**Product brief: six-axis palletizing robot arm with spool gripper**

**Who needs it, and why**
- Welding-wire plants still lift full 15 kg spools by hand from conveyor to rack. They want a floor-mounted palletizing robot that moves three at a time.
- We expect to sell 300 a year, as a mid-priced machine. Cost matters, but a cell that stands still costs the customer more.

**What it handles**
- Wire spools to EN ISO 544 S300: 300 mm across, 100 to 103 mm wide, bore 52 mm, 15.7 kg full.
- They arrive upright, one behind the other, at 360 mm centres.
- No spool may drop when power or air fails.

**Performance**
- Payload 120 kg, gripper included.
- Reach 2.7 m from the first axis to the wrist centre, to the nearest 0.1 m.
- Racks stand all round: 180° of slewing each way, with no blind sector.
- Top rack row: spool centres 1.8 m above the floor, 1.9 m from the first axis, set down with the tool hanging straight.
- Speed: at least 55°/s on the three main axes and 120°/s on the three wrist axes.

**Fits and limits**
- Tool interface to ISO 9409-1-125-6-M10, so that customers can change tools.
- Floor plate no larger than 850 mm square.
- Robot and gripper together no more than 1.5 t.
- Power (400 V), 24 V and air at 6 bar come from a separate control cabinet, which is not part of this job.

**Environment and safety**
- Indoors, with dust and occasional splashes; electrical boxes to IP54.
- Mechanical end stops on the three main axes must catch the arm at full speed and load.

**Open**
- Processes, materials and suppliers.

The designer's answer:

**What the arm really carries**

Three spools weigh 47 kg. I allow 44 kg for the gripper, so the daily load is 91 kg and the 120 kg rating leaves room for other tools. The hard case is the rating at full stretch, with everything hanging on the shoulder.

I put the shoulder 340 mm ahead of the slewing axis, make the lower arm 1,075 long, and set the wrist centre 1,250 ahead of the elbow and 190 above it. Stretched out, that gives 340 + 1,075 + √(1,250² + 190²) = 2,679 mm.

**The top rack row decides the height**

The spool centre hangs 240 + 470 = 710 mm below the wrist centre, so the top row needs the wrist at 2,510 mm. With the base on the floor the shoulder is at 710. The straight arm then reaches only 340 + √(2,339² − 1,800²) = 1,834 mm, short of the 1,900 asked. I raise the robot by 300. At 1,900 mm the forearm then rises only about 15°, and J5 stands near 105° of its 120°.

A taller base casting would also do it, but would tie one pattern to one rack height. A welded riser can change with the cell. It is S235 plate, cut by laser. Its two pads are milled to one plane after welding and stress relief, so the base isn't bent when it is bolted down.

**The shoulder without a balancer**

I estimate 8,940 N m at J2 with the arm stretched and fully loaded. A balancer would allow a smaller reducer, but it adds a sprung cylinder with two pivots to service, at the turret's tail, where the harness has to arch. I take a 9,000 N m cycloidal reducer instead. At ratio 241 and 83% efficiency lifting the arm takes 8,940 / (241 × 0.83) = 45 N m at the motor, so it must be the 48 N m, 13 kW size. That leaves under 1% on the reducer, and every kilogram further out now counts.

The forearm shows it. In aluminium the casting weighs about 7.5 kg. In iron it would be some 12 kg heavier at 1.8 m from the shoulder, which is another 210 N m where I have 60 left. So it is cast A356 in T6. Even J3's whole peak of 9,300 N m on the slimmest part of the tube, 116 over 92 mm, gives 9.3 × 10⁶ / 92,600 = 100 MPa, against a yield strength of about 165. The 2,850 N m of payload, forearm and hand give 31 MPa, against a fatigue strength of about 60. Eight M10 screws at 30 kN hold each flange by friction: 8 × 30 × 0.15 × 0.079 = 2.8 kN m, against J4's peak of 2.2.

**Where the wrist motors go**

Motors at the wrist would need no long shafts, but their power and encoder cables would have to cross J4, and J5's swing as well for J6. They would also make the wrist bulky between racks. I put all three on the elbow. J4 drives a hollow reducer, and J5 and J6 run through two shafts, one inside the other. The price is more gearing: J6 has five meshes behind its reducer, which I estimate add 1.1 arcmin at the flange.

The shafts are longer than our lathe takes, so each is two halves pressed together on a ground spigot. The aluminium forearm grows more than the steel shaft when warm, so the outer shaft's rear bearing floats.

**Torque and speed, axis by axis**

- J1 sees inertia only, roughly 1,900 kg m² when stretched. Its 7,800 N m peak gives 4 rad/s², so 77°/s takes a third of a second.
- J2 at 63°/s turns its motor at 10.5 × 241 = 2,530 rpm, below the rated 2,600.
- J3 carries 120 × 9.81 × 1.50 = 1,770 N m of payload, at most 1,080 of forearm and hand, and at most 175 × 9.81 × 0.25 = 430 of the elbow with its motors, against 3,700 rated.
- J5, with the gripper held level, carries 47 × 9.81 × 0.71 + 44 × 9.81 × 0.45 = 520 N m, and about 30 of hand, against 780. J4 sees the same load with the wrist bent, against 820.
- J6 sees 15.7 × 9.81 × 0.36 = 55 N m from one outer spool held alone, against 410.

At full axis speed every motor but J2's runs above its rated speed: J1's and J3's at 2,060 and 1,940 rpm against 1,500, J4's and J6's at 3,670 and 3,400 against 3,000. J5's has the least to spare. At 24.7 × 160 = 3,950 rpm its 2 kW give 4.8 N m, or 774 N m at the axis before losses. At J2's 83% efficiency 640 are left for the 550 needed. That is enough on paper, but it needs a test.

**Slewing past the back**

Even a thin fixed post would stop a 40 mm dog 4° early on its 278 mm path. So the dog pushes a lever that swings 24° to either side before it meets a buffer, and J1 gets its full 180° each way.

The 6 mm polyurethane buffers alone can't absorb these hits: 2.3 kJ over 6 mm would take 380 kN. Each buffer sits in a mild steel sleeve that folds and is then replaced. I estimate 2.3 kJ at J1; at 100 kN that is 23 mm of the 25 available. J2 brings 1.3 kJ and, on its 235 mm radius, up to 8,940 / 0.235 = 38 kN of weight: 1,300 / (100 − 38) = 21 mm. J3's thinner sleeve folds at 55 kN: 400 / (55 − 21) = 12 of 15 mm.

**Holding a spool by its bore**

Fingers round the rim would have to share the 60 mm gap between neighbouring spools. I go in from the sides instead. Two pegs, 36 across, enter the 52 bore from both faces, so the spool hangs on steel and not on friction. Open, the peg tips stand 126 apart, which clears a 103 spool by 11.5 each side. Empty, the fingers close to 98, so they still squeeze a 100 spool. Each valve at rest shuts its jaws, and a check valve in the valve island's inlet, on the gripper, keeps the air in. On the elbow it would leave the flexing hose unguarded: if that burst, the jaws would go slack, and braking the slew at full stretch could push a spool sideways off its pegs with 15.7 × 4 × 2.68 = 170 N. On the gripper it keeps 6 bar on 378 mm² of piston, so each jaw holds with 0.6 × 378 = 227 N before friction, and no hose beyond it flexes. The air it traps can still shut the jaws on a fitter's hand, so the valve has a vent button at the plate's edge. He presses it once the spools are down and the supply is off.

**Castings, plate and bought units**

At 300 a year, patterns for sand casting pay and permanent dies for pieces this size don't. Base, turret, lower arm, elbow and wrist housings are ductile iron. They have draft, cored rooms and stock on the milled seats, and the 1.5 t limit allows them. Flat pieces are cut by laser, boxes are bent and welded, and gears are hobbed or milled from 16MnCr5 and case-hardened. Reducers, motors, bearings, rails and air grippers are bought; each reducer's own main bearings carry the next link, at J5 with the help of a ball bearing in the other cheek.

**Cables and hoses**

The harness rises through a 110 mm bore in J1 and twists over 500 mm, which is 360° a metre each way. Motor circuits there are single fine-stranded wires lying loose in a gaiter. Two hoses then run up the arm, one for J3 and the tool, one for the wrist. The tool's own conduit runs outside from the elbow in two loops, and it cannot be wound whole turns round the wrist.

**Putting it together**

Riser first, then turret, J1 reducer and base as one unit. Lower arm, elbow and upper arm follow, with the wrist's bevel pairs shimmed on the bench. Boxes, harness and gripper come last. Every grease room has a filling and a draining plug, each joint has a pair of mastering holes, and a hatch gives access to the encoder batteries.

**Check against the brief**

- Payload 120 kg: not yet shown. For a load centred at the flange J2 stands at 8,940 of 9,000 N m, which is too close for an estimate to settle. With the arm stretched and the flange pointing outward, a load centred farther out must be lighter. This is the tightest point of the design; weigh the first arm. Before release the moment has to be summed from the parts' masses; above 9,000 N m, J2 needs a larger reducer or the elbow less weight.
- Reach: met, 2.68 m, which rounds to 2.7.
- Slewing 180° each way: met.
- Top rack row: met on reach and joint angles, with the gripper's conduit mast turned away from the forearm.
- Speed: 77, 63 and 63°/s against 55, then 136, 148 and 200°/s against 120. J2 met by calculation; the other five run their motors above rated speed, so they are to be tested under load.
- Spools, three at 360 mm: met. Holding without power or air supply: met by layout, leakage to be tested. Holding with the tool hose burst: the same, as the check valve sits on the gripper.
- Tool interface: met, with six M10 and a 10 mm pin hole on a 125 circle, and an 80 H7 bore.
- Supplies: met, with inlets for 400 V, 24 V and air in the connector box on the base.
- Floor plate: met, 760 mm square of 850.
- Mass: met, about 1,264 kg of 1,500 without spools.
- IP54: gasketed, to be tested.
- End stops: computed only, to be tested. J1's sleeve has just 2 mm to spare, so its energy has to be worked out from the parts' inertias first, and the sleeve lengthened if it falls short.
- Cost: not costed; castings and bought units have to be priced.
- Standstill: not shown; the life of reducers and bearings has to be worked out for the daily cycle.

Two weak spots remain. With this gripper the integrator must set working limits on the wrist, because of the conduit and because the long gripper can meet the forearm. And the turret has heavy corners under the shoulder, so the first casting should be sectioned there or tested by ultrasound.

design.py (build123d, millimetres) builds the pieces and their assembly, and ends with product, the parts list, where each made piece names the folder of its shop programs. Its other words: bodies: what moves as one, the first standing still; joins: how the copies of a body hold; joints: a tree, each at 0 in the pose drawn; couples: gears, screws, belts and cables; order: each copy with the way it comes from, and how far; show: about six seconds of the product at work; stands: false if it is held, hung or bolted down; mounted: what a wall, door or bench holds; yearly: how many are made in a year; spec: the ratings, loads, sizes and flows of such a product; drives: what moves each axis; tools: tool points with their payload; harnesses: wires and cables with their ends, holds and runs, cut to length; tolerances: datums, sizes and fits that matter, by piece. Part 1 of 5:

FILE: design.py
"""Six-axis palletizing robot, 120 kg at 2.7 m, on its riser, with a gripper for three wire spools."""
import math
from dataclasses import dataclass, replace
from functools import cache

from build123d import *


PITCH = {3: 0.5, 4: 0.7, 5: 0.8, 6: 1, 8: 1.25, 10: 1.5, 12: 1.75, 16: 2, 20: 2.5}
CLEARANCE = {3: 3.4, 4: 4.5, 5: 5.5, 6: 6.6, 8: 9, 10: 11, 12: 13.5, 16: 17.5, 20: 22}
CAP_HEAD = {3: (5.5, 2.5), 4: (7, 3), 5: (8.5, 4), 6: (10, 5), 8: (13, 6), 10: (16, 8), 12: (18, 10), 16: (24, 14), 20: (30, 17)}  # ISO 4762: head, key
CLINCH = {3: (4.2, 6.35, 1.5), 4: (5.4, 7.9, 2)}  # self-clinching nuts: hole, outside, height
PLUG = {10: (1, 8, 14, 5), 14: (1.5, 12, 19, 6)}  # DIN 908: pitch, length, head, key
LEAD_IN = 0.5
O_RING, O_RING_CHAMFER, O_RING_RECESS = 2, 2.8, 1.6  # the cord is squeezed 18% in the chamfer at a seat's mouth, 20% in a recess
DRAFT, WALL_DRAFT = 1.5, 1.1
PILOT_PLAY, BORE_PLAY = 0.12, 0.06  # off a made pilot; on the milled bore for a bought one


# ---------------------------------------------------------------- kinds of feature

@dataclass
class Holes:
    """Like holes in a face whose z points out of the metal. kind: plain (through), tap, tap through, ream, ream through or clinch (for a pressed-in nut)."""
    face: Plane
    points: list
    d: float
    depth: float
    kind: str = "plain"
    sink: tuple = ()  # counterbore: diameter, depth
    fine: float = 0

    @property
    def pitch(self):
        return self.fine or PITCH[self.d]

    @property
    def finished(self):
        """How deep the tap or reamer goes."""
        return self.depth + {"tap through": 2 * (self.fine or PITCH.get(self.d, 0)) + 0.5, "ream": 1, "ream through": 2}.get(self.kind, 0)

    @property
    def drill(self):
        """The drill's diameter, and the depth of its full diameter."""
        if self.kind == "clinch":
            return CLINCH[self.d][0], self.depth + 0.5
        if "tap" in self.kind:
            return round(self.d - self.pitch + 0.01, 1), self.finished + 3 * self.pitch
        return (self.d - (0.2 if self.d <= 13 else 0.25), self.finished + 0.5) if "ream" in self.kind else (self.d, self.depth + 0.5)

    def places(self, lift=0):
        return [self.face.location * Pos(x, y, lift) for x, y in self.points]


@dataclass
class Seat:
    """A bored seat about the origin of a face. opening: the hole in its floor; a seat that runs through has none to machine."""
    face: Plane
    d: float
    depth: float
    opening: float = None
    chamfer: float = LEAD_IN


@dataclass
class Panel:
    """A flat of a sheet-metal piece, x0 to x1 by y0 to y1, and the flaps that are bent from its edges."""
    x0: float
    x1: float
    y0: float
    y1: float
    flaps: tuple = ()


@dataclass
class Flap:
    """Bent square from the edge that looks toward `edge` degrees: up (1) or down (-1), flat over `length`."""
    edge: int
    length: float
    way: int = 1
    span: tuple = ()
    flaps: tuple = ()

    def root(self, panel):
        """The frame at which the bend begins, and the flap's own panel."""
        reach, low, high = {0: (panel.x1, panel.y0, panel.y1), 90: (panel.y1, -panel.x1, -panel.x0),
                            180: (-panel.x0, -panel.y1, -panel.y0), 270: (-panel.y0, panel.x0, panel.x1)}[self.edge]
        return Rot(0, 0, self.edge) * Pos(reach, 0, 0), Panel(0, self.length, *(self.span or (low, high)), self.flaps)

    def turn(self, t):
        """The height of the bend's axis, and the move round it; the inner radius is one thickness."""
        axis = 2 * t if self.way > 0 else -t
        return axis, Pos(0, 0, axis) * Rot(0, -90 * self.way, 0) * Pos(0, 0, -axis)


@dataclass
class Reducer:
    """A cycloidal reducer: z = 0 is the back of its case flange, and its output faces +z."""
    od: float
    flange: float
    pilot: float
    back: float
    front: float
    out_d: float
    out: float
    bore: float
    case_bolt: int
    case_points: list
    out_bolt: int
    out_points: list
    ratio: float
    barrel: float = 0  # the case's diameter ahead of the flange, if it isn't the pilot's

    @property
    def seat(self):
        return self.pilot + BORE_PLAY

    def pin(self, face, depth=11, kind="ream"):
        """The hole for the dowel that clocks a link on the output, midway between two bolts."""
        x, y = self.out_points[0]
        return Holes(face, [polar(math.hypot(x, y), math.degrees(math.atan2(y, x)) - 180 / len(self.out_points))], 8, depth, kind)


@dataclass
class Motor:
    """An AC servo with brake and encoder: z = 0 is its flange face, and the shaft points to +z."""
    square: float
    flange: float
    body: float
    cap: tuple
    spigot: float
    circle: float
    bolt: int
    shaft: tuple
    key: tuple  # width, height above the axis, length
    sockets: tuple  # diameters of the power and the encoder socket

    @property
    def points(self):
        return circle(self.circle, 4, 45)


def polar(radius, degrees):
    return radius * math.cos(math.radians(degrees)), radius * math.sin(math.radians(degrees))


def circle(diameter, count, start=0):
    return [polar(diameter / 2, start + 360 * k / count) for k in range(count)]


def grid(xs, ys):
    return [(x, y) for x in xs for y in ys]


def both(value):
    return -value, value


def top(z, x=0, y=0):
    return Plane((x, y, z), (1, 0, 0), (0, 0, 1))


def under(z, x=0, y=0):
    return Plane((x, y, z), (1, 0, 0), (0, 0, -1))


def near(y, x=0, z=0):
    return Plane((x, y, z), (1, 0, 0), (0, -1, 0))


def far(y, x=0, z=0):
    return Plane((x, y, z), (1, 0, 0), (0, 1, 0))


def ahead(x, y=0, z=0):
    return Plane((x, y, z), (0, 1, 0), (1, 0, 0))


def behind(x, y=0, z=0):
    return Plane((x, y, z), (0, -1, 0), (-1, 0, 0))


def rim(face, radius, degrees, z=0):
    """The face that looks outward from a round about the given face's z."""
    return Plane(face.location * Rot(0, 0, degrees) * ahead(radius, 0, z).location)


# ---------------------------------------------------------------- axes and pose

RISER_H = 300
SHOULDER_X, SHOULDER_Z = 340, 710
LOWER_ARM, ELBOW_RISE, FOREARM, FLANGE_DROP = 1075, 190, 1250, 240
SWING, LEAN, DROOP = -20, 7, 31.5  # J1; the lower arm from upright; the forearm below level

BASE = Pos(0, 0, RISER_H)
TURRET = BASE * Rot(0, 0, SWING)
ARM = TURRET * Pos(SHOULDER_X, 0, SHOULDER_Z) * Rot(0, LEAN, 0)
ELBOW = ARM * Pos(0, 0, LOWER_ARM) * Rot(0, DROOP - LEAN, 0)
FORE = ELBOW * ahead(0, 0, ELBOW_RISE).location  # z along the forearm, y up
WRIST = ELBOW * Pos(FOREARM, 0, ELBOW_RISE)
HAND = WRIST * Rot(0, -DROOP, 0)
TOOL = HAND * Pos(0, 0, -FLANGE_DROP) * Rot(0, 0, -SWING)
GRIPPER_TURN = 90  # on the flange, which puts J6's zero in the middle of the conduit's travel
FLANGE = TOOL * Rot(0, 0, -GRIPPER_TURN)

# The ranges are the arm's own, and the tool conduit spans their poses. The cell sets working limits inside them to suit the tool:
# an outside conduit isn't wound whole turns round the wrist, and with the wrist folded far up or back this long gripper meets the forearm.
RANGE = {1: (-180, 180), 2: (-60, 93), 3: (-110, 80), 4: (-360, 360), 5: (-120, 120), 6: (-360, 360)}
POSE = {1: SWING, 2: LEAN, 3: DROOP - LEAN, 4: 0, 5: 90 - DROOP, 6: -SWING - GRIPPER_TURN}

# ---------------------------------------------------------------- reducers and motors

RV = {1: Reducer(440, 25, 370, 25, 43, 290, 78, 138, 16, circle(398, 12), 16, circle(240, 12, 15), 35),
      2: Reducer(430, 30, 380, 78, 0, 315, 53, 62, 12, circle(403, 24, 7.5), 16, circle(220, 16, 11.25), 241),
      3: Reducer(295, 25, 252, 60, 0, 225, 48, 52, 10, circle(276, 24, 7.5), 12, circle(160, 16, 11.25), 185),  # the case's screws hold 18.9 kN m by friction, twice the peak
      4: Reducer(206, 10, 160, 20, 80, 140, 97, 62, 6, circle(192, 16, 11.25), 10, circle(106, 12), 81, 180),
      5: Reducer(190, 12, 160, 22, 30, 134, 46, 34, 6, circle(177, 16, 11.25), 8, circle(110, 12, 15), 81),
      6: Reducer(160, 20, 130, 20, 0, 116, 40, 34, 6, circle(147, 8, 22.5), 8, circle(100, 12, 15), 51)}
TURRET_MOTOR = Motor(180, 20, 280, (124, 50), 114.3, 200, 12, (35, 79), (10, 20.5, 50), (30, 22))
ARM_MOTOR = replace(TURRET_MOTOR, body=210)  # J3
# J2 has no balancer, so its motor is a frame larger: it has the bulk of a 180 frame 350 long and 1.8 times the J1 motor's rotor, and stays behind the shoulder ring
SHOULDER_MOTOR = Motor(220, 20, 180, (150, 105), 200, 235, 12, (42, 79), (12, 24, 50), (46, 22))
WRIST_MOTOR = Motor(100, 10, 190, (84, 32), 95, 115, 8, (19, 55), (6, 12, 40), (22, 16))
MOTOR_GAP = 113  # from a main reducer's flange to its motor's
INPUT_GEAR_END = 22
SOCKET_H, KEY_PLAY = 16, 0.3
BEARING = {6002: (15, 32, 9), 6003: (17, 35, 10), 6007: (35, 62, 14), 6010: (50, 80, 16), 6807: (35, 47, 7), 6816: (80, 100, 10), 6903: (17, 30, 7)}
SLIDING, TIGHT = 0.02, 0.02  # play of a floating outer ring in its H7 bore; interference of a gear on its shaft, or of a pressed outer ring
SNAP_RING = {62: (1.5, 2.3, 63.2, 1.6), 100: (2.5, 3.4, 101.8, 2.7)}  # type SB, by bore: thickness, width, and the groove's diameter and width

# ---------------------------------------------------------------- conduit holders, stops, plugs

HOLDER_SCREWS, HOLDER_FOOT = grid([0], both(14)), 22
SMALL_HOLDER, CONDUIT_GUIDE, CABLE_CLAMP = (35.2, 52, 36, 40), (48, 70, 48, 34), (48, 60, 38, 40)  # bore, outside, height of the axis, width
TWIN_CLAMP, HOSE_PITCH = (31.4, 43, 30, 36), 33  # for the two hoses that run side by side up the arm
DECK_T, BRACKET_T = 4, 6
# Each hard stop is a polyurethane buffer in a mild steel sleeve that folds; both are changed after a hit. At full speed, load and reach, rotors included,
# J3 brings 0.4 kJ with 21 kN of weight; its short, thin sleeve buckles at 70 kN and folds at 55 kN, by 12 of its 15 mm
CRUSH_D, CRUSH_BORE, CRUSH_FLOOR, CRUSH_L = 26, 17, 4, {1: 50, 2: 50, 3: 34}
CRUSH_WAIST, CRUSH_RIM = {2: 23.5, 3: 22}, 7  # a sleeve's diameter below its rim sets the force at which it folds; J1 takes J2's sleeve
CRUSH_HOLE = Holes(under(0), [(0, 0)], 6.6, CRUSH_FLOOR)
BUFFER_T, BUFFER_PLUG = 6, 5
DOG, DOG_SCREWS, DOG_PIN, DOG_PIN_DEPTH = (34, 76, 27), grid([0], both(23)), 20, 18
DOG_PIN_L, DOG_PIN_BOSS = 40, (32, 29)  # each stop's dowel is pressed into a blind hole in a cast boss
DOG_HOLES = [Holes(top(DOG[2]), DOG_SCREWS, 11, DOG[2], sink=(18, 11)), Holes(top(DOG[2]), [(0, 0)], 11, DOG[2]),
             Holes(under(0), [(0, 0)], DOG_PIN, DOG_PIN_L - DOG_PIN_DEPTH, "ream")]
SLEW_R, SLEW_SPIGOT, SLEW_FOOT, SLEW_NOSE, SLEW_SCREWS = 278, (25, 18), (84, 20), (40, 52), circle(62, 4, 45)  # the J1 dog: its path, then diameters and heights from its seat
SLEW_DOG_HOLES = [Holes(top(SLEW_FOOT[1]), SLEW_SCREWS, 11, SLEW_FOOT[1], sink=(18, 11))]
OVERRUN = 1  # degrees from the software limit to the buffer
# the plans of a J2 stop lug and of the ear that carries the rear one: outward from the buffer's axis, and back from its foot
J2_LUG, LUG_EAR = [(-17, 0, 3), (17, 0, 3), (17, 50, 12), (-17, 74, 8)], [(-90, -40), (-34, -40), (20, -4, 10), (20, 52, 12), (-21, 80, 12), (-105, 70)]
STOP_RISE, LUG_ROOT = 15, 40  # from a buffer's axis to the reducer's seat, and to the root of its lug
# J3's two dogs carry their buffers with them, and meet plain faces on the elbow's cheek
BUFFER_DOG_NOSE = 62
BUFFER_DOG_HOLE = Holes(far(BUFFER_DOG_NOSE, 0, 14), [(0, 0)], 6, 12, "tap")
TIE_H = 12


def plug_hole(face, wall):
    return Holes(face, [(0, 0)], 10, wall, "tap through", fine=1)  # DIN 908 M10x1


def zero_hole(face, depth=8, kind="ream"):
    """Each joint has one on either side of its seam; the two-pin mastering gauge enters both only at the axis's zero"""
    return Holes(face, [(0, 0)], 6, depth, kind)


def stop_face(face, radius, degrees, way):
    """The drafted face of the lug whose buffer the J2 dog meets, OVERRUN after it has reached that angle going that way."""
    reach = DOG[1] / 2 + BUFFER_T + CRUSH_L[2]
    return Plane(face.location * Rot(0, 0, degrees + way * OVERRUN) * Pos(radius, way * reach, STOP_RISE) * Rot((90 - DRAFT) * way, 0, 0))


def stepped(bore, *steps):
    """The section of a turned piece from its steps (diameter, from, to), with a lead-in at each end of bore and outside."""
    side = [(d / 2, z) for d, z0, z1 in steps for z in (z0, z1)]
    (r0, z0), (r1, z1), r, c = side[0], side[-1], bore / 2, LEAD_IN
    outside = [(r0 - c, z0), (r0, z0 + c), *side[1:-1], (r1, z1 - c), (r1 - c, z1)]
    return [(r, z0 + c), (r + c, z0), *outside, (r + c, z1), (r, z1 - c)] if bore else [(0, z0), *outside, (0, z1)]


def crush_section(axis):
    length = CRUSH_L[axis]
    steps = [(CRUSH_WAIST[axis], 0, length - CRUSH_RIM), (CRUSH_D, length - CRUSH_RIM, length)]
    return [(0, 0), *stepped(CRUSH_BORE, *steps)[2:], (CRUSH_BORE / 2, CRUSH_FLOOR), (0, CRUSH_FLOOR)]


SLEWING_DOG = stepped(0, (SLEW_SPIGOT[0] - 0.04, -SLEW_SPIGOT[1], 0), (SLEW_FOOT[0], 0, SLEW_FOOT[1]), (SLEW_NOSE[0], SLEW_FOOT[1], SLEW_NOSE[1]))

# ---------------------------------------------------------------- base and riser

BASE_HALF, BASE_CORNER, BASE_T, FOOT_H, FOOT_GAP = 300, 45, 35, 13, 100
DRUM_R, DRUM_H, DRUM_WALL = 227, 262, 22  # the cast rim stays 6 clear of the turning reducer case and its screws
BASE_DECK = (185, 215)  # the wall under the J1 reducer
DUCT_END, DUCT_HALF, DUCT_H, TOWER_X, TOWER_H, DUCT_FLOOR = -400, 145, 192, -311, 244, 30
BASE_BOLTS = grid(both(180), both(262)) + grid(both(262), both(180))
CABLE_TUBE_D, CABLE_TUBE_TOP = 120, 418
CABLE_TUBE_SCREWS = circle(132, 4, 45)
BOX_HALF, BOX_HALF_H, BOX_DEPTH, BOX_Z, SHEET_T = 118, 111, 79, 126, 2
BOX_SCREWS, BOX_FLANGE_HALF, BOX_FLANGE_T, BOX_WINDOW = grid(both(131), both(70)), 141, 5, (112, 97)
# Gaskets are closed-cell EPDM foam, squeezed by a third. The box's lies in a milled recess, so that the flange bears on the iron beside it
GASKET_T, GASKET_GAP, BOX_GASKET = 3, 2, (123, 108)
BOX_FACE = behind(DUCT_END, 0, BOX_Z)
DUCT_ROOM, DUCT_SEAL_T, DUCT_SQUEEZE = (122, DUCT_H - 17), 20, 5  # a foam block, cut oversize for the cast walls, sits round the harness's clamp and shuts the duct off from the open drum
STOP_X, STOP_SCREWS, STOP_DOWELS = -382, grid([-6], both(97)) + grid([56], both(126)), grid([18], both(116))
TOWER_WALL = 16
J1_GREASE = far(DRUM_R + 0.3, 0, 198)  # grease goes in under the J1 reducer, and leaves by the plugs in the turret's floor
J1_GREASE_R = 68
BASE_SEATS = [Seat(top(BASE_DECK[1] + 5), RV[1].out_d + BORE_PLAY, 5, CABLE_TUBE_D), Seat(top(BASE_DECK[1]), CABLE_TUBE_D, BASE_DECK[1] - BASE_DECK[0])]
BASE_GLANDS = [Seat(top(BASE_DECK[1]), 160, O_RING_RECESS, CABLE_TUBE_D, 0), Seat(under(BASE_DECK[0]), CABLE_TUBE_D, 5, None, O_RING_CHAMFER)]
BASE_HOLES = {"anchor": Holes(top(BASE_T), BASE_BOLTS, 22, BASE_T, sink=(40, 1)),
              "dowel": Holes(top(BASE_T), grid(both(130), both(275)), 8, BASE_T, "ream through"),
              "drain": Holes(top(BASE_DECK[1] - 5), circle(370, 4, 45), 9, 20),
              "eye": Holes(top(BASE_T), grid(both(240), both(240)), 16, BASE_T, "tap through"),
              "reducer": Holes(under(BASE_DECK[0]), RV[1].out_points, 17.5, BASE_DECK[1] - BASE_DECK[0]),
              "tube": Holes(under(BASE_DECK[0]), CABLE_TUBE_SCREWS, 5, 10, "tap"),
              "box": Holes(BOX_FACE, BOX_SCREWS, 6, 14, "tap"),
              "drum": Holes(rim(top(0), DRUM_R, -55, 197), [(0, 0)], 8, 12, "tap"),
              "stop": Holes(top(TOWER_H, STOP_X), STOP_SCREWS, 8, 16, "tap"),
              "stop pins": Holes(top(TOWER_H, STOP_X), STOP_DOWELS, DOG_PIN, DOG_PIN_DEPTH, "ream"),
              "pivot": Holes(top(TOWER_H, STOP_X), [(0, 0)], 12, 24, "tap through"),
              "pin": RV[1].pin(top(BASE_DECK[1])),
              "zero": zero_hole(far(DRUM_R, 0, DRUM_H - 20), 11, "ream through"),
              "grease": Holes(J1_GREASE, [(0, 0)], 14, 15, "tap", fine=1.5),
              "gallery": Holes(J1_GREASE, [(0, 0)], 12.5, DRUM_R - J1_GREASE_R),
              "gallery mouth": Holes(top(BASE_DECK[1]), [(0, J1_GREASE_R)], 8, BASE_DECK[1] - J1_GREASE.origin.Z - 1),
              "side": Holes(near(-DUCT_HALF), grid((-292, -212), (70, 162)), 6, 12, "tap"),
              "earth": Holes(under(FOOT_H, -365, -85), [(0, 0)], 5, DUCT_FLOOR - FOOT_H, "tap through"),
              "holder": Holes(under(0, -228), HOLDER_SCREWS, 6.6, DUCT_FLOOR, sink=(11, 13))}
TUBE_R = (CABLE_TUBE_D - PILOT_PLAY) / 2
CABLE_TUBE = [(55, 179), (57, 177), (71.5, 177), (72, 177.5), (72, BASE_DECK[0]), (TUBE_R, BASE_DECK[0]),
              (TUBE_R, CABLE_TUBE_TOP - 3), (59, CABLE_TUBE_TOP), (57, CABLE_TUBE_TOP), (55, CABLE_TUBE_TOP - 2)]  # hardened and ground under the lip seal
CABLE_TUBE_HOLES = [Holes(under(177), CABLE_TUBE_SCREWS, 5.5, 8)]

LEVER_REACH, LEVER_W, LEVER_T, LEVER_SWING = 145, 36, 25, 24  # the lever swings over to a buffer, so that J1 reaches 180 degrees each way
STOP_BLOCK, STOP_FLOOR = (-18, 68, 138, 33), 4.5  # back, front, half width, height
STOP_ARM, STOP_CHEEK = 85, LEVER_W / 2 + BUFFER_T + CRUSH_L[1]  # a sleeve's foot: along the swung lever, and beside it
J1_STOPS = [Plane(Rot(0, 0, way * LEVER_SWING) * Pos(STOP_ARM, way * STOP_CHEEK, STOP_FLOOR + CRUSH_D / 2 + 1) * Rot(90 * way, 0, 0)) for way in (1, -1)]
STOP_BLOCK_HOLES = [Holes(top(STOP_BLOCK[3]), STOP_SCREWS, 9, STOP_BLOCK[3], sink=(15, 10)), Holes(top(STOP_BLOCK[3]), STOP_DOWELS, DOG_PIN, STOP_BLOCK[3], "ream through"),
                    Holes(top(STOP_FLOOR), [(0, 0)], 16, STOP_FLOOR, "ream through"), *(Holes(face, [(0, 0)], 6, 12, "tap") for face in J1_STOPS)]
LEVER_HOLES = [Holes(top(LEVER_T), [(0, 0)], 16, LEVER_T, "ream through")]

RISER_TOP, RISER_FOOT, RISER_HALF, RISER_WALL = (302, 25), (380, 20), 230, 10  # half width and thickness of the plates
# a pad under each of the base's feet; both are milled to one plane, within 0.1, once the riser is welded and stress-relieved
RISER_PAD, RISER_PAD_T, RISER_PAD_STOCK = (118, 292), 27, 3
RISER_CLEAR = RISER_H - RISER_PAD_T - RISER_TOP[1] - RISER_FOOT[1]
ANCHORS = grid(both(335), both(160)) + grid(both(160), both(335))  # M24, 57 from the gussets for washer and socket
RISER_DOWELS = [(-130, -275), (130, 275)]
RISER_HOLES = [Holes(top(RISER_PAD_T), [p for p in BASE_BOLTS if p[0] > 0], 20, RISER_PAD_T, "tap through"), Holes(top(RISER_PAD_T), RISER_DOWELS[1:], 8, 16, "ream")]

PANEL = BASE * ahead(DUCT_END - BOX_DEPTH, 0, BOX_Z).location
# a channel, two ends and a flange, TIG-welded tight all round and dressed
CONNECTOR_BOX = Panel(*both(BOX_HALF - 4), *both(BOX_HALF_H), tuple(Flap(edge, BOX_DEPTH - BOX_FLANGE_T - 4) for edge in (0, 180)))
BOX_FLANGE = PANEL * Pos(0, 0, BOX_DEPTH - BOX_FLANGE_T)
INLETS, INLET_CUT, INLET_PITCH, AIR_INLET = [(-75, 20), (-20, 20)], (35, 112), 130, (-85, -78)  # size 24B bulkhead housings
AIR_MOUTH = far(26, 0, 17)
ENCODER_BOARD, ENCODER_BOARD_AT = (76, 150), (58, -5)
EARTH_AT, LOCK_WASHER, NUT_H, LUG_GAP = (-47, -85), (5.3, 10, 0.6), 4.7, 1  # the earth stud
HATCH_FACE, HATCH, HATCH_SCREWS = ahead(BOX_HALF, 38, 38), (40, 22), grid(both(50), [0])  # the way to the cells
CELLS_Y, CELL_PEG = (32, 55), (23.24, -6)
BOARD_T, BOARD_EDGE, STANDOFF_H = 1.6, 5, 10
ENCODER_LINK = ["+24V_ENC", "GND", *(f"DATA{axis}{line}" for axis in RV for line in "AB"), "SCREEN"]
TOOL_NETS = ["+24V", "GND", *(f"{line}{k}" for line in ("VALVE", "SENSOR") for k in (1, 2, 3))]


def encoder_nets(axis):
    return ["+5V", "GND", f"DATA{axis}A", f"DATA{axis}B", "BAT", "GND", "SCREEN"]


def board_holes(size):
    return grid(both(size[0] / 2 - BOARD_EDGE), both(size[1] / 2 - BOARD_EDGE))


CONNECTOR_BOX_HOLES = {"air": Holes(top(SHEET_T), [AIR_INLET], 14.5, SHEET_T),
                       "inlets": Holes(under(0), [(x + u, v - y) for x, y in INLETS for u, v in grid(both(16), both(INLET_PITCH / 2))], 4, SHEET_T, "clinch"),
                       "board": Holes(top(SHEET_T, *ENCODER_BOARD_AT), board_holes(ENCODER_BOARD), 3, SHEET_T, "clinch"),
                       "hatch": Holes(HATCH_FACE, HATCH_SCREWS, 4, SHEET_T, "clinch"),
                       "earth": Holes(under(0, *EARTH_AT), [(0, 0)], 5.5, SHEET_T)}

# ---------------------------------------------------------------- turret

TURRET_Z, SKIRT_R, FLOOR = BASE_DECK[1] + RV[1].out, 231, (388, 411)
WEB_Y, WEB_T, RING_R, RING_BACK = -112, 25, 217, -22
WEB = [(-205, 400), (330, 400), (330, 710), (175, 815), (70, 728, 200), (-205, 447, 30)]
TURRET_PARTING, TURRET_WALL = -25, 22  # the pattern draws along the J2 axis, from just inside the ring's back
SKIRT = [(SKIRT_R, 313, 4), (221, 320, 8), (216, 344, 30), (193, 378, 14), (193, 400)]
LEDGE, LEDGE_Z = [(0, 0, 208), (-196, -102, 24), (0, -1, 208), (388, -80, 54), (384, TURRET_PARTING, 60)], (394, 417)
# up the pedestal under the ring: z, back, front, near side, far side, and the radius of its near corners
PEDESTAL = [(410, 150, 440, -129, 30, 48), (428, 165, 436, -119, 20, 43), (452, 174, 440, -113, 14, 42), (495, 180, 457, -110, 10, 40), (550, 184, 492, -108, 6, 38), (620, 184, 533, -107, 4, 36)]
PEDESTAL_POCKET = [(206, 424, 14), (410, 424, 14), (432, 508, 10), (340, 484, 220), (206, 528, 10)]
# the two ribs that flow from the skirt up under the ledge: z, half width at the skirt, front, near side, far side
PROW_ROOT, PROW = 100, [(308, 176, 312, -56, 56), (400, 150, 400, -106, 16)]
FLANGE_NOSE, FLANGE_Z = 62, (296, 318)
WEB_RIB, WEB_GUSSET = [(138, 546, 6), (198, 530, 6)], [(-95, 400), (130, 400), (130, 420), (-70, 700), (-95, 700)]
J1_MODULE, J1_TEETH, J1_FACE = 2.5, (24, 110), (330, 355)
J1_MOTOR_ANGLE, J1_MOTOR_Z = 105, 560
J1_HEAD = [(-90, -90, 18), (90, -90, 18), (90, 45, 10), (147, 45, 8), (147, 90, 8), (-90, 90, 18)]  # the motor pad, with a ledge for the vise
J1_BEARING_Z = 383  # the pinion's own bearing, which leaves the motor's shaft a third of the tooth force
J1_MOTOR_AT = polar(J1_MODULE * sum(J1_TEETH) / 2, J1_MOTOR_ANGLE)
J2_FACE = near(WEB_Y, SHOULDER_X, SHOULDER_Z)
J2_MOTOR_FACE, J2_MOTOR_PAD = far(WEB_Y + MOTOR_GAP, SHOULDER_X, SHOULDER_Z), SHOULDER_MOTOR.square / 2 + 2
J2_DOG_R, J2_DOG_ANGLE = 235, 54
J2_STOPS = [stop_face(J2_FACE, J2_DOG_R, J2_DOG_ANGLE - limit, way) for limit, way in zip(RANGE[2], (1, -1))]
SLEW_PAD = under(TURRET_Z + 9, SLEW_R)
SLEW_SEAT = Seat(under(FLANGE_Z[0], SLEW_R), SLEW_FOOT[0] + 1, SLEW_PAD.origin.Z - FLANGE_Z[0], 0)
SIDE_PAD = near(-228, -75, 338)
TAIL_PAD = far(WEB_Y + WEB_T, -100, 488)
TURRET_SEATS = {"J1": Seat(under(TURRET_Z), RV[1].seat, RV[1].back + 2, 360, O_RING_CHAMFER),
                "seal": Seat(under(FLOOR[0]), 150, 12, 126),
                "J1 motor": Seat(top(J1_MOTOR_Z, *J1_MOTOR_AT), TURRET_MOTOR.spigot + BORE_PLAY, 8, 108, O_RING_CHAMFER),
                "J1 pinion": Seat(top(J1_BEARING_Z + BEARING[6010][2] + 2, *J1_MOTOR_AT), BEARING[6010][1] + SLIDING, BEARING[6010][2] + 3, 74, 0),
                "J2": Seat(J2_FACE, RV[2].seat, RV[2].back + 1, RV[2].pilot - 8, O_RING_CHAMFER),
                "J2 motor": Seat(J2_MOTOR_FACE, SHOULDER_MOTOR.spigot + BORE_PLAY, 8, 100, O_RING_CHAMFER)}
TURRET_HOLES = {"J1": Holes(under(TURRET_Z), RV[1].case_points, 16, 29, "tap"),
                "J1 motor": Holes(TURRET_SEATS["J1 motor"].face, TURRET_MOTOR.points, 12, 18, "tap"),
                "J2": Holes(far(RING_BACK, SHOULDER_X, SHOULDER_Z), RV[2].case_points, 13.5, RING_BACK - WEB_Y, sink=(20, 1)),
                "J2 motor": Holes(J2_MOTOR_FACE, SHOULDER_MOTOR.points, 12, 18, "tap"),
                "web": Holes(near(WEB_Y), grid((-40, 95), (504, 545)), 8, WEB_T, "tap through"),
                "grease": Holes(top(FLOOR[1]), [(-130, 0), (85, -55), (80, 60)], 10, FLOOR[1] - FLOOR[0], "tap through", fine=1),
                "J2 grease": replace(plug_hole(J2_MOTOR_FACE.offset(-3), 27), points=grid([0], both(140))),
                "dog": Holes(SLEW_PAD, SLEW_SCREWS, 10, 19, "tap"),
                "dog spigot": Holes(SLEW_PAD, [(0, 0)], SLEW_SPIGOT[0], SLEW_SPIGOT[1] + 1, "ream"),
                "J1 zero": zero_hole(far(SKIRT_R, 0, TURRET_Z + 6)),
                "J2 zero": zero_hole(rim(J2_FACE, RING_R, 0, -12)),
                "side": Holes(SIDE_PAD, grid(both(12), [0]), 6, 12, "tap"),
                "tail": Holes(TAIL_PAD, grid(both(16), [0]), 6, 12, "tap"),
                "tie 1": Holes(behind(J1_MOTOR_AT[0] - 90, J1_MOTOR_AT[1], 530), [(0, 0)], 5, 10, "tap"),
                "tie 2": Holes(far(J1_MOTOR_AT[1] + 90, J1_MOTOR_AT[0], 530), [(0, 0)], 5, 10, "tap"),
                "earth": Holes(top(FLOOR[1], -150, 55), [(0, 0)], 5, 15, "tap"),
                "stop 1": Holes(J2_STOPS[0], [(0, 0)], 6, 12, "tap"),
                "stop 2": Holes(J2_STOPS[1], [(0, 0)], 6, 12, "tap")}
SIDE_HOLDER = Pos(80, 55, BRACKET_T) * Rot(0, 0, 18)
TAIL_HOLDER = Pos(-168, 0, BRACKET_T) * Rot(0, 0, 90)

# ---------------------------------------------------------------- lower arm

ARM_OUT, ARM_PARTING, ARM_IN, ARM_WALL = -270, -205, -145, 17
HUB_R = (192, 140)
# along the arm: back edge, front edge, and the widths of the back and front facets
ARM_ROWS = [(110, -181, 188, 26, 48), (223, -160, 186, 34, 68), (373, -137, 186, 40, 72), (560, -121, 181, 40, 70),
            (724, -120, 168, 34, 64), (870, -128, 153, 26, 58), (980, -136, 143, 18, 40)]
HUB_FACET = (20, 14)
# through the arm: y, the share of the facet that is taken off there, and a further inset for draft and rounding
ARM_LAYERS = [(ARM_OUT, 1, 2), (-268, 0.9, 1), (-231, 0.05, 1.5), (-224, 0, 0.6), (ARM_PARTING, 0, 0), (-157, 0, 1.4), (-149, 0, 4), (ARM_IN, 0, 10)]
ARM_ROOM, HUB_WALL_R = (105, 1000), (170, 123)
LID_Y, LID_T, WELL_Y = -240, 3, -195
LID_R, WELL_R, ARCH_R, ARCH_Z = (148, 110), (134, 96), 72, (182, 940)
HUB_Z = (0, LOWER_ARM)
ARM_HOLDERS = [(-12, 340), (-24, 815)]  # they are shut round the hoses outside, drawn in with them, and screwed on through the wall
J3_STOP_R, J3_BUFFERS = 167, (-155, -54)  # the path of the J3 buffers, and where their faces stand on it
ARM_SEATS = [Seat(far(ARM_IN, 0, z), RV[axis].out_d + BORE_PLAY, 20, 0, 1) for axis, z in zip((2, 3), HUB_Z)]
ARM_GLANDS = [Seat(seat.face.offset(-seat.depth), 80, O_RING_RECESS, 0, 0) for seat in ARM_SEATS]  # inside the bolt circles
ARM_DOGS = [Plane(far(ARM_IN).location * Rot(0, 0, -J2_DOG_ANGLE) * Pos(J2_DOG_R, 0, 0)),
            *(Plane(far(ARM_IN, 0, LOWER_ARM).location * Rot(0, 0, -angle) * Pos(J3_STOP_R, 0, 0) * Rot(0, 0, turn) * Pos(0, -BUFFER_DOG_NOSE - CRUSH_L[3] - BUFFER_T, 0))
              for angle, turn in zip(J3_BUFFERS, (0, 180)))]
LID_SCREWS = [circle(2 * r - 12, 4, 45) for r in LID_R]
ARM_HOLES = {"J2": Holes(near(WELL_Y), RV[2].out_points, 17.5, 30),
             "J3": Holes(near(WELL_Y, 0, LOWER_ARM), RV[3].out_points, 13.5, 30),
             **{f"lid {k}": Holes(near(LID_Y, 0, HUB_Z[k]), LID_SCREWS[k], 5, 10, "tap") for k in (0, 1)},
             **{f"dog {k}": Holes(face, DOG_SCREWS, 10, ARM_WALL, "tap") for k, face in enumerate(ARM_DOGS)},
             **{f"dog pin {k}": Holes(face, [(0, 0)], DOG_PIN, DOG_PIN_DEPTH, "ream") for k, face in enumerate(ARM_DOGS)},
             **{f"pin {k}": RV[k + 2].pin(ARM_GLANDS[k].face) for k in (0, 1)},
             **{f"zero {k}": zero_hole(rim(near(-178, 0, HUB_Z[k]), HUB_R[k], 180 * k)) for k in (0, 1)},
             **{f"grease {k}": plug_hole(near(WELL_Y, 0, HUB_Z[k]), 30) for k in (0, 1)},  # the outlets, under the lids
             "holders": Holes(far(ARM_IN), [(x + v, -z) for x, z in ARM_HOLDERS for _, v in HOLDER_SCREWS], 6.6, ARM_WALL),
             "drain": Holes(far(ARM_IN), grid(both(45), [-215]) + grid(both(35), [-935]), 6.6, ARM_WALL)}  # they also take the hold-down screws

# ---------------------------------------------------------------- elbow housing and wrist gearing

J3_FACE = near(ARM_IN + 3 + RV[3].flange)
J3_MOTOR_FACE = far(J3_FACE.origin.Y + MOTOR_GAP)
ELBOW_HALF, ELBOW_HUB_R, ELBOW_HUB_BACK = 112, 150, -30
CHEEK_T, PEAK, PEAK_Y, PEAK_R = 24, (62, 240), -141, 156  # the cheek rises to a peak, which stands proud round the reducer; its two ends are the J3 stops
PEAK_KNEE, PEAK_LEAN, PEAK_SHELF, PEAK_SCOOP = 176, 36, 208, -161  # above its knee the peak leans out, and is scooped for the J6 motor
CHEEK = [(-94, 112), (0, -100), (200, -100), (200, PEAK_SHELF - 3), (26, PEAK_SHELF - 3, 6), (-8, 179, 30)]
CHIN_LOW, CHIN_TOP, CHIN_FRONT, CHIN_LEAN, CHIN_R, CHIN_EDGE = -140, 104, 273, 3, 105, 20
BELLY_HALF, BELLY_SINK = 68, 9  # the chin's front lies sunk between two rims
CHIN_ROOM, BAY_X = [(104, -118, 7), (240, -118, 84), (250, 62, 10), (146, 62, 8), (160, -40, 140)], 164  # it opens behind into the J3 motor's bay
# the plate in the chin, with the tool's signal socket and air union
SOCKET_FACE = Plane(Pos(CHIN_FRONT - BELLY_SINK, 0, CHIN_TOP) * Rot(0, CHIN_LEAN, 0) * ahead(0, 0, -84).location)
SOCKET_PLATE, SOCKET_WINDOW, SOCKET_SCREWS, TOOL_SOCKET_AT, TOOL_AIR_AT, TOOL_SOCKET_H = (62, 45), (46, 24), grid(both(52), both(35)), (-25, -5), (28, 0), 20
MOTOR_FACE, CASE_BACK, CASE_FLOOR, CASE_SPLIT, CASE_FRONT, NOSE_X = 145, 148, 165, 256, 272, 335
CASE_LOW, DECK_Z, DECK_PAD, MOTOR_PAD = -116, 392, (176, 254, *both(54)), 52
SPUR_MODULE, PINION_TEETH, WHEEL_TEETH = 2, 44, 88
# Off each tooth, so twice as much in a mesh: J6's five meshes add 1.1 arcmin at the flange. The hardened gears are lapped in pairs, as the shop grinds no teeth
BACKLASH, MITRE_BACKLASH = 0.04, 0.06
WHEEL_FACE = {6: (182, 198), 5: (202, 218), 4: (236, 252)}
MOTOR_ANGLE = {4: 39, 5: 90, 6: 141}
MOTOR_AT = {axis: polar(SPUR_MODULE * (PINION_TEETH + WHEEL_TEETH) / 2, angle) for axis, angle in MOTOR_ANGLE.items()}
CASE_CORNER = (90, -92)
CASE_SCREWS = [(s * x, y) for x, y in (CASE_CORNER, (126, 5), (74, 155)) for s in (-1, 1)]
CASE_DOWELS, CASE_DOWEL_DEPTH = grid(both(116), [-38]), 14  # they guide the nose for 17 mm before the tail bearing enters its seat
J3_STOPS = [limit + angle + way * OVERRUN for limit, angle, way in zip(RANGE[3], J3_BUFFERS, (-1, 1))]
ELBOW_SEATS = {"J3": Seat(J3_FACE, RV[3].seat, RV[3].back + 1, RV[3].pilot - 8, O_RING_CHAMFER),
               "J3 motor": Seat(J3_MOTOR_FACE, ARM_MOTOR.spigot + BORE_PLAY, 8, 100, O_RING_CHAMFER),
               "tail": Seat(ahead(CASE_FLOOR, 0, ELBOW_RISE), BEARING[6002][1] + SLIDING, 11, 0, 1),
               **{axis: Seat(behind(MOTOR_FACE, y, ELBOW_RISE + z), WRIST_MOTOR.spigot, CASE_FLOOR - MOTOR_FACE, None, O_RING_CHAMFER) for axis, (y, z) in MOTOR_AT.items()}}
DECK_SCREWS = grid((195, 245), both(40))
ELBOW_HOLES = {"J3": Holes(far(ELBOW_HUB_BACK), RV[3].case_points, 11, ELBOW_HUB_BACK - J3_FACE.origin.Y, sink=(18, 1)),
               "J3 motor": Holes(J3_MOTOR_FACE, ARM_MOTOR.points, 12, 18, "tap"),
               "cover": Holes(ahead(CASE_SPLIT, 0, ELBOW_RISE), CASE_SCREWS, 10, 23, "tap"),
               "dowel": Holes(ahead(CASE_SPLIT, 0, ELBOW_RISE), CASE_DOWELS, 8, CASE_DOWEL_DEPTH, "ream"),
               **{axis: Holes(ELBOW_SEATS[axis].face, WRIST_MOTOR.points, 8, 12, "tap") for axis in MOTOR_AT},
               "deck": Holes(top(DECK_Z), DECK_SCREWS, 8, 16, "tap"),
               "lifting": Holes(near(PEAK_Y), [polar(172, angle) for angle in (72, 40)], 8, 16, "tap"),
               "sockets": Holes(SOCKET_FACE, SOCKET_SCREWS, 5, 12, "tap through"),
               "cable way": Holes(far(ELBOW_HALF, 195, -45), [(0, 0)], 25, 20),
               "chin tie": Holes(far(ELBOW_HALF, 195, 70), [(0, 0)], 5, 11, "tap"),
               "J3 grease": plug_hole(far(ELBOW_HUB_BACK, -107), 19),
               "zero": zero_hole(rim(J3_FACE, ELBOW_HUB_R, 180, -12)),
               "tie": Holes(far(ELBOW_HUB_BACK, 0, 118), [(0, 0)], 5, 10, "tap")}
NOSE_CONE = 109, 105, 103  # its radius at the plate, above the blend, and at the reducer
NOSE_SEAT = Seat(top(NOSE_X), RV[4].seat, RV[4].back + 2, 150, O_RING_CHAMFER)
NOSE_HOLES = {"J4": Holes(NOSE_SEAT.face, RV[4].case_points, 6, 12, "tap"),
              "case": Holes(top(CASE_FRONT), CASE_SCREWS, 11, CASE_FRONT - CASE_SPLIT, sink=(18, 6)),
              "dowel": Holes(top(CASE_FRONT), CASE_DOWELS, 8, CASE_FRONT - CASE_SPLIT, "ream through"),
              "grease": plug_hole(top(CASE_FRONT, 118, 98), CASE_FRONT - CASE_SPLIT),
              "drain": plug_hole(near(-104.8, 0, 292), 22),
              "zero": zero_hole(behind(-NOSE_CONE[2], 0, NOSE_X - 6))}

TIGHT_SEAT, LIGHT_SEAT = 34.98, 34.99  # 35 N7, for the idler's outer ring, which turns; 35 M6, for the cartridges', which stand still
SHAFT_D, SHAFT_BODY, TUBE_D, TUBE_BODY, TUBE_BORE = 17, 21, 35, 40, 25  # journals and bodies
SMALL_KEY, LONG_KEY, LARGE_KEY = (5, 12, 3, 2.3), (5, 25, 3, 2.3), (6, 20, 3.5, 2.8)  # DIN 6885: width, length, depth in the shaft, depth in the hub
INNER_KEY, OUTER_KEYS = 183, (224, FOREARM - 62)
SHIM_T, SEAL_T = 1, 8  # a shim behind each mitre pair is chosen to set its backlash
FRONT_BEARINGS = FOREARM - 74 - SHIM_T - 2 * BEARING[6007][2]
# Every bearing goes on from the nearer end of its shaft, over a short ground journal, and stops on a shoulder; the inner shaft runs in the two ends of the outer
TUBE_ENDS = WHEEL_FACE[5][0], FOREARM - 38
TUBE_SHOULDER, BAR_SHOULDERS = WHEEL_FACE[4][0] + BEARING[6807][2], (TUBE_ENDS[0] + BEARING[6903][2], TUBE_ENDS[1] - BEARING[6903][2])
TUBE_JOURNALS = [(TUBE_D, TUBE_ENDS[0], TUBE_SHOULDER), (TUBE_D, FRONT_BEARINGS, TUBE_ENDS[1])]
BAR_JOURNALS = [(BEARING[6002][0], CASE_FLOOR - 10, CASE_FLOOR), (SHAFT_D, CASE_FLOOR, BAR_SHOULDERS[0]), (SHAFT_D, BAR_SHOULDERS[1], FOREARM - 21)]
# Each is longer than the lathe takes, so it is two halves pressed together on a long ground spigot, which holds 170 and 350 N m against peaks of 25 and 30
SPLICE, BAR_SOCKET, TUBE_SOCKET = 700, (15, 40), (32, 60)
BAR_SPIGOT, TUBE_SPIGOT = ((d + tight, SPLICE, SPLICE + depth - 1) for (d, depth), tight in ((BAR_SOCKET, 0.03), (TUBE_SOCKET, 0.04)))
# The gear on each end of the outer shaft closes the seat under it by 0.017, which leaves the 6903s a sliding fit. The front one goes in by hand, with
# retaining compound, and the mitre's thrust holds it on its shoulder; the rear one floats.
TUBE_SEAT = 30.04
TUBE_SEATS = [(TUBE_SEAT, TUBE_ENDS[0], BAR_SHOULDERS[0] + 1), (TUBE_SOCKET[0], SPLICE, SPLICE + TUBE_SOCKET[1]), (TUBE_SEAT, BAR_SHOULDERS[1], TUBE_ENDS[1])]
# No fitting force passes through balls: a screw in the inner shaft's tail draws on its two rear bearings and the J6 wheel (14 kN), and the J5 wheel slides on at 120 C, 0.04 larger
DRAW_HOLE = Holes(under(BAR_JOURNALS[0][1]), [(0, 0)], 8, 12, "tap")
SEAL_TRACK = 39.94  # 40 h9


def tube_section(rear, front, *steps):
    """A half of the outer shaft, with a seat (diameter, from, to) in its rear end and perhaps one in its front end."""
    mouth = [*stepped(front[0], *steps)[-2:], (front[0] / 2, front[1]), (TUBE_BORE / 2, front[1])] if front else stepped(TUBE_BORE, *steps)[-2:]
    return [(TUBE_BORE / 2, rear[2]), (rear[0] / 2, rear[2]), *stepped(rear[0], *steps)[:-2], *mouth]


INNER_SHAFT = stepped(0, *BAR_JOURNALS[:2], (SHAFT_BODY, BAR_SHOULDERS[0], SPLICE), BAR_SPIGOT)
INNER_INPUT_SHAFT = stepped(0, (SHAFT_BODY, SPLICE, BAR_SHOULDERS[1]), BAR_JOURNALS[2])
OUTER_SHAFT = tube_section(TUBE_SEATS[0], (), TUBE_JOURNALS[0], (38, TUBE_SHOULDER, TUBE_SHOULDER + 1), (TUBE_BODY, TUBE_SHOULDER + 5, SPLICE), TUBE_SPIGOT)
OUTER_INPUT_SHAFT = tube_section(*TUBE_SEATS[1:], (TUBE_BODY, SPLICE, FRONT_BEARINGS), TUBE_JOURNALS[1])


@dataclass
class Gear:
    """A spur gear: its turned blank, teeth over `face`, a keyway (width, reach from the axis, from, to), holes and an undercut in the bore (diameter, from, to)."""
    module: float
    teeth: int
    face: tuple
    blank: list
    keyway: tuple = ()
    holes: tuple = ()
    undercut: tuple = ()


def tip(teeth, module=SPUR_MODULE):
    return module * (teeth + 2)


def half_gap(module, pitch_r, radius, backlash):
    """Half the angle between two 20 degree involute teeth, at that radius."""
    base = pitch_r * math.cos(math.radians(20))
    roll = lambda q: math.sqrt(max(q / base, 1) ** 2 - 1) - math.acos(min(base / q, 1))
    return math.degrees((math.pi * module / 2 + backlash) / (2 * pitch_r) + roll(radius) - roll(pitch_r))


def set_screw_hole(hub, bore, z):
    return Holes(far(hub / 2, 0, z), [(0, 0)], 5, (hub - bore) / 2, "tap through")

def motor_pinion(axis):
    z0, z1 = WHEEL_FACE[axis][0] - 1 - MOTOR_FACE, WHEEL_FACE[axis][1] + 1 - MOTOR_FACE
    return Gear(SPUR_MODULE, PINION_TEETH, (z0, z1), stepped(19, (36, 6, z0), (tip(PINION_TEETH), z0, z1)), (6, 12.3, 6, z1), (set_screw_hole(36, 19, 22),))


# the 6807 floats in the J4 wheel, 1 clear of the seat's floor: the aluminium forearm grows 0.23 more than the outer shaft over 30 K
J4_HUB_END, J4_WHEEL_SCREWS, J4_WHEEL_SEAT = NOSE_X - 35, circle(66, 6), BEARING[6807][1] + SLIDING
TRAIN_TEETH, TRAIN_FACE = 30, (88, 102)
TRAIN_STEP = SPUR_MODULE * TRAIN_TEETH
J1_PINION_FACE = (J1_MOTOR_Z - J1_FACE[1] - 2, J1_MOTOR_Z - J1_FACE[0] + 1)
J1_PINION_SEAT, J1_PINION_WEB = (J1_MOTOR_Z - J1_BEARING_Z - BEARING[6010][2], J1_MOTOR_Z - J1_BEARING_Z), (TURRET_MOTOR.shaft[1], 98)  # a screw clamps the web on the shaft's end
J1_KEYWAY, J1_RELIEF = (17, 69), 43.5  # the keyway is 1.5 bores long, and runs out into an undercut above the web that takes the tool's end and its chips
# The J5 and J6 gears are pressed on: on 17 mm the fit alone holds 80 N m against a peak of 25, and the keys and pins only back it up
GEARS = {**{f"J{axis} pinion": motor_pinion(axis) for axis in (4, 5, 6)},
         "J1 pinion": Gear(J1_MODULE, J1_TEETH[0], J1_PINION_FACE,
                           [(0, J1_PINION_WEB[0]), (17.5, J1_PINION_WEB[0]), (17.5, J1_KEYWAY[0] + LEAD_IN), (17.5 + LEAD_IN, J1_KEYWAY[0]),
                            *stepped(25, (49, J1_KEYWAY[0], J1_PINION_SEAT[0] - 2), (BEARING[6010][0], *J1_PINION_SEAT), (53.5, J1_PINION_SEAT[1], J1_PINION_FACE[0]),
                                     (tip(J1_TEETH[0], J1_MODULE), *J1_PINION_FACE))[2:], (12.5, J1_PINION_WEB[1]), (0, J1_PINION_WEB[1])],
                           (10, 20.8, J1_KEYWAY[0], J1_KEYWAY[1] + 2), (Holes(under(J1_PINION_WEB[0]), [(0, 0)], 9, J1_PINION_WEB[1] - J1_PINION_WEB[0]),),
                           (J1_RELIEF, J1_KEYWAY[1], J1_PINION_WEB[0])),
         "J4 wheel": Gear(SPUR_MODULE, WHEEL_TEETH, WHEEL_FACE[4],
                          [(22, 244), (J4_WHEEL_SEAT / 2, 244), (J4_WHEEL_SEAT / 2, 236.5), (24, 236),
                           *stepped(44, (tip(WHEEL_TEETH), *WHEEL_FACE[4]), (80, 252, J4_HUB_END), (49.92, J4_HUB_END, J4_HUB_END + 3))[2:]],
                          holes=(Holes(under(236), J4_WHEEL_SCREWS, 6.6, J4_HUB_END - 236, sink=(11, 7)),)),
         "J5 wheel": Gear(SPUR_MODULE, WHEEL_TEETH, WHEEL_FACE[5], stepped(TUBE_D - TIGHT, (tip(WHEEL_TEETH), *WHEEL_FACE[5]), (52, 218, 234), (38.6, 234, WHEEL_FACE[4][0])),
                          (6, TUBE_D / 2 + LARGE_KEY[3], 202, WHEEL_FACE[4][0]), (set_screw_hole(52, TUBE_D, 226),)),
         "J6 wheel": Gear(SPUR_MODULE, WHEEL_TEETH, WHEEL_FACE[6], stepped(SHAFT_D - TIGHT, (34, 167, 182), (tip(WHEEL_TEETH), *WHEEL_FACE[6])),
                          (5, SHAFT_D / 2 + SMALL_KEY[3], 167, 198), (set_screw_hole(34, SHAFT_D, 173),)),
         "Wrist spur gear": Gear(SPUR_MODULE, TRAIN_TEETH, TRAIN_FACE, stepped(SHAFT_D - TIGHT, (tip(TRAIN_TEETH), *TRAIN_FACE)), (5, SHAFT_D / 2 + SMALL_KEY[3], *TRAIN_FACE)),
         "Idler gear": Gear(SPUR_MODULE, TRAIN_TEETH, TRAIN_FACE, [*stepped(31, (tip(TRAIN_TEETH), *TRAIN_FACE))[:-2], (18, 102), (TIGHT_SEAT / 2, 101.5), (TIGHT_SEAT / 2, 90), (15.5, 90)])}


@dataclass
class Mitre:
    """A straight mitre gear, module 3; z runs from the apex of its cones."""
    teeth: int
    face: float
    bore: float
    hub: tuple  # diameter, back face, diameter of the land that bears on a ring
    keyway: tuple = ()
    holes: tuple = ()
    module: float = 3

    @property
    def cone(self):
        return self.module * self.teeth / math.sqrt(2)

    def point(self, along, up, across=0):
        """A point of the gap at +x: so far along the pitch line; up and across as they measure at the heel."""
        share = along / self.cone
        return Vector((along + up * share) / math.sqrt(2), across * share, (along - up * share) / math.sqrt(2))

    @property
    def flank(self):
        """A flank at the heel, from root to tip: height, and half the gap. It is the involute of the spur gear that the back cone unrolls to."""
        radii = [self.cone + share * self.module for share in (-1.25, -0.7, -0.35, 0, 0.4, 0.8, 1.3)]
        return [(x - self.cone, y) for x, y in (polar(q, half_gap(self.module, self.cone, q, MITRE_BACKLASH)) for q in radii)]

    @property
    def blank(self):
        toe, m, (hub, back, land), r = self.cone - self.face, self.module, self.hub, self.bore / 2
        rim_points = [self.point(toe, -1.6 * m), self.point(toe, m), self.point(self.cone, m), self.point(self.cone, -1.6 * m)]
        cone = [(round(p.X, 2), round(p.Z, 2)) for p in rim_points]
        return [(r, cone[0][1] + LEAD_IN), (r + LEAD_IN, cone[0][1]), *cone, (hub / 2, cone[3][1]), (hub / 2, back - 1), (land / 2, back), (r + LEAD_IN, back), (r, back - LEAD_IN)]


def pin_hole(across, z):
    return Holes(far(across / 2, 0, z), [(0, 0)], 5, across)


PIN_Z, WHEEL_PIN_Z, MITRE_BACK = 33, 46.5, 38
MITRES = {"Small mitre gear": Mitre(17, 10, SHAFT_D - TIGHT, (28, MITRE_BACK, 22), holes=(pin_hole(28, PIN_Z),)),
          "J5 mitre pinion": Mitre(26, 14, TUBE_D - TIGHT, (52, 74, 43), (6, TUBE_D / 2 + LARGE_KEY[3], 28, 74), (set_screw_hole(52, TUBE_D, 62),)),
          "J5 mitre wheel": Mitre(26, 14, SHAFT_D - TIGHT, (28, 53, 22), holes=(pin_hole(28, WHEEL_PIN_Z),))}
INNER_INPUT_HOLES = [pin_hole(SHAFT_D, FOREARM - PIN_Z), Holes(under(SPLICE), [(0, 0)], *BAR_SOCKET, "ream")]

# ---------------------------------------------------------------- upper box

UPPER_BOX, UPPER_BOX_X = (152, 150, 110), 235  # half length, half width, height
TRAY = ELBOW * Pos(UPPER_BOX_X, 0, DECK_Z + DECK_T)
DECK, DECK_CLAMPS = (175, 360, *both(UPPER_BOX[1] - 4), 6), grid([320], both(132))
DECK_HOLDERS = [Plane(under(0, *at).location * Rot(0, 0, 90)) for at in DECK_CLAMPS]
DECK_HOLES = [Holes(top(DECK_T), DECK_SCREWS, 9, DECK_T), *(Holes(face, HOLDER_SCREWS, 6.6, DECK_T) for face in DECK_HOLDERS)]
# Two walls are TIG-welded into the tray and make it a tub. The hood stands on the tray's floor and presses its gasket on the tub's rim; its screws lie outside the seal
TUB_HALF, HOOD_GASKET_T, HOOD_SQUEEZE, HOOD_GASKET_W, HOOD_EAVE = 118, 5, 1.5, 10, 4
TUB_H = UPPER_BOX[2] - SHEET_T - HOOD_GASKET_T + HOOD_SQUEEZE
HOOD_SIDE = UPPER_BOX[2] - SHEET_T - 4
BOX_TRAY = Panel(*both(UPPER_BOX[0] - 4), *both(UPPER_BOX[1]), (Flap(0, TUB_H - 4), Flap(180, TUB_H - 4)))
BOX_HOOD = Panel(*both(UPPER_BOX[0] + HOOD_EAVE), *both(UPPER_BOX[1] - 4),
                 tuple(Flap(edge, HOOD_SIDE, 1, both(UPPER_BOX[0] - 6), (Flap(90, 20, 1, (3 - HOOD_SIDE, 0)), Flap(270, 20, 1, (0, HOOD_SIDE - 3)))) for edge in (90, 270)))
HOOD_SCREWS = grid(both(UPPER_BOX[1] - 15), both(40))
GLAND_FACE, GROMMET_FACE = ahead(UPPER_BOX[0], -20, 40), behind(-UPPER_BOX[0], -20, 50)
TOOL_BOARD, TOOL_BOARD_AT, HOSE_UNION_AT = (70, 60), (0, 78), (0, -85)
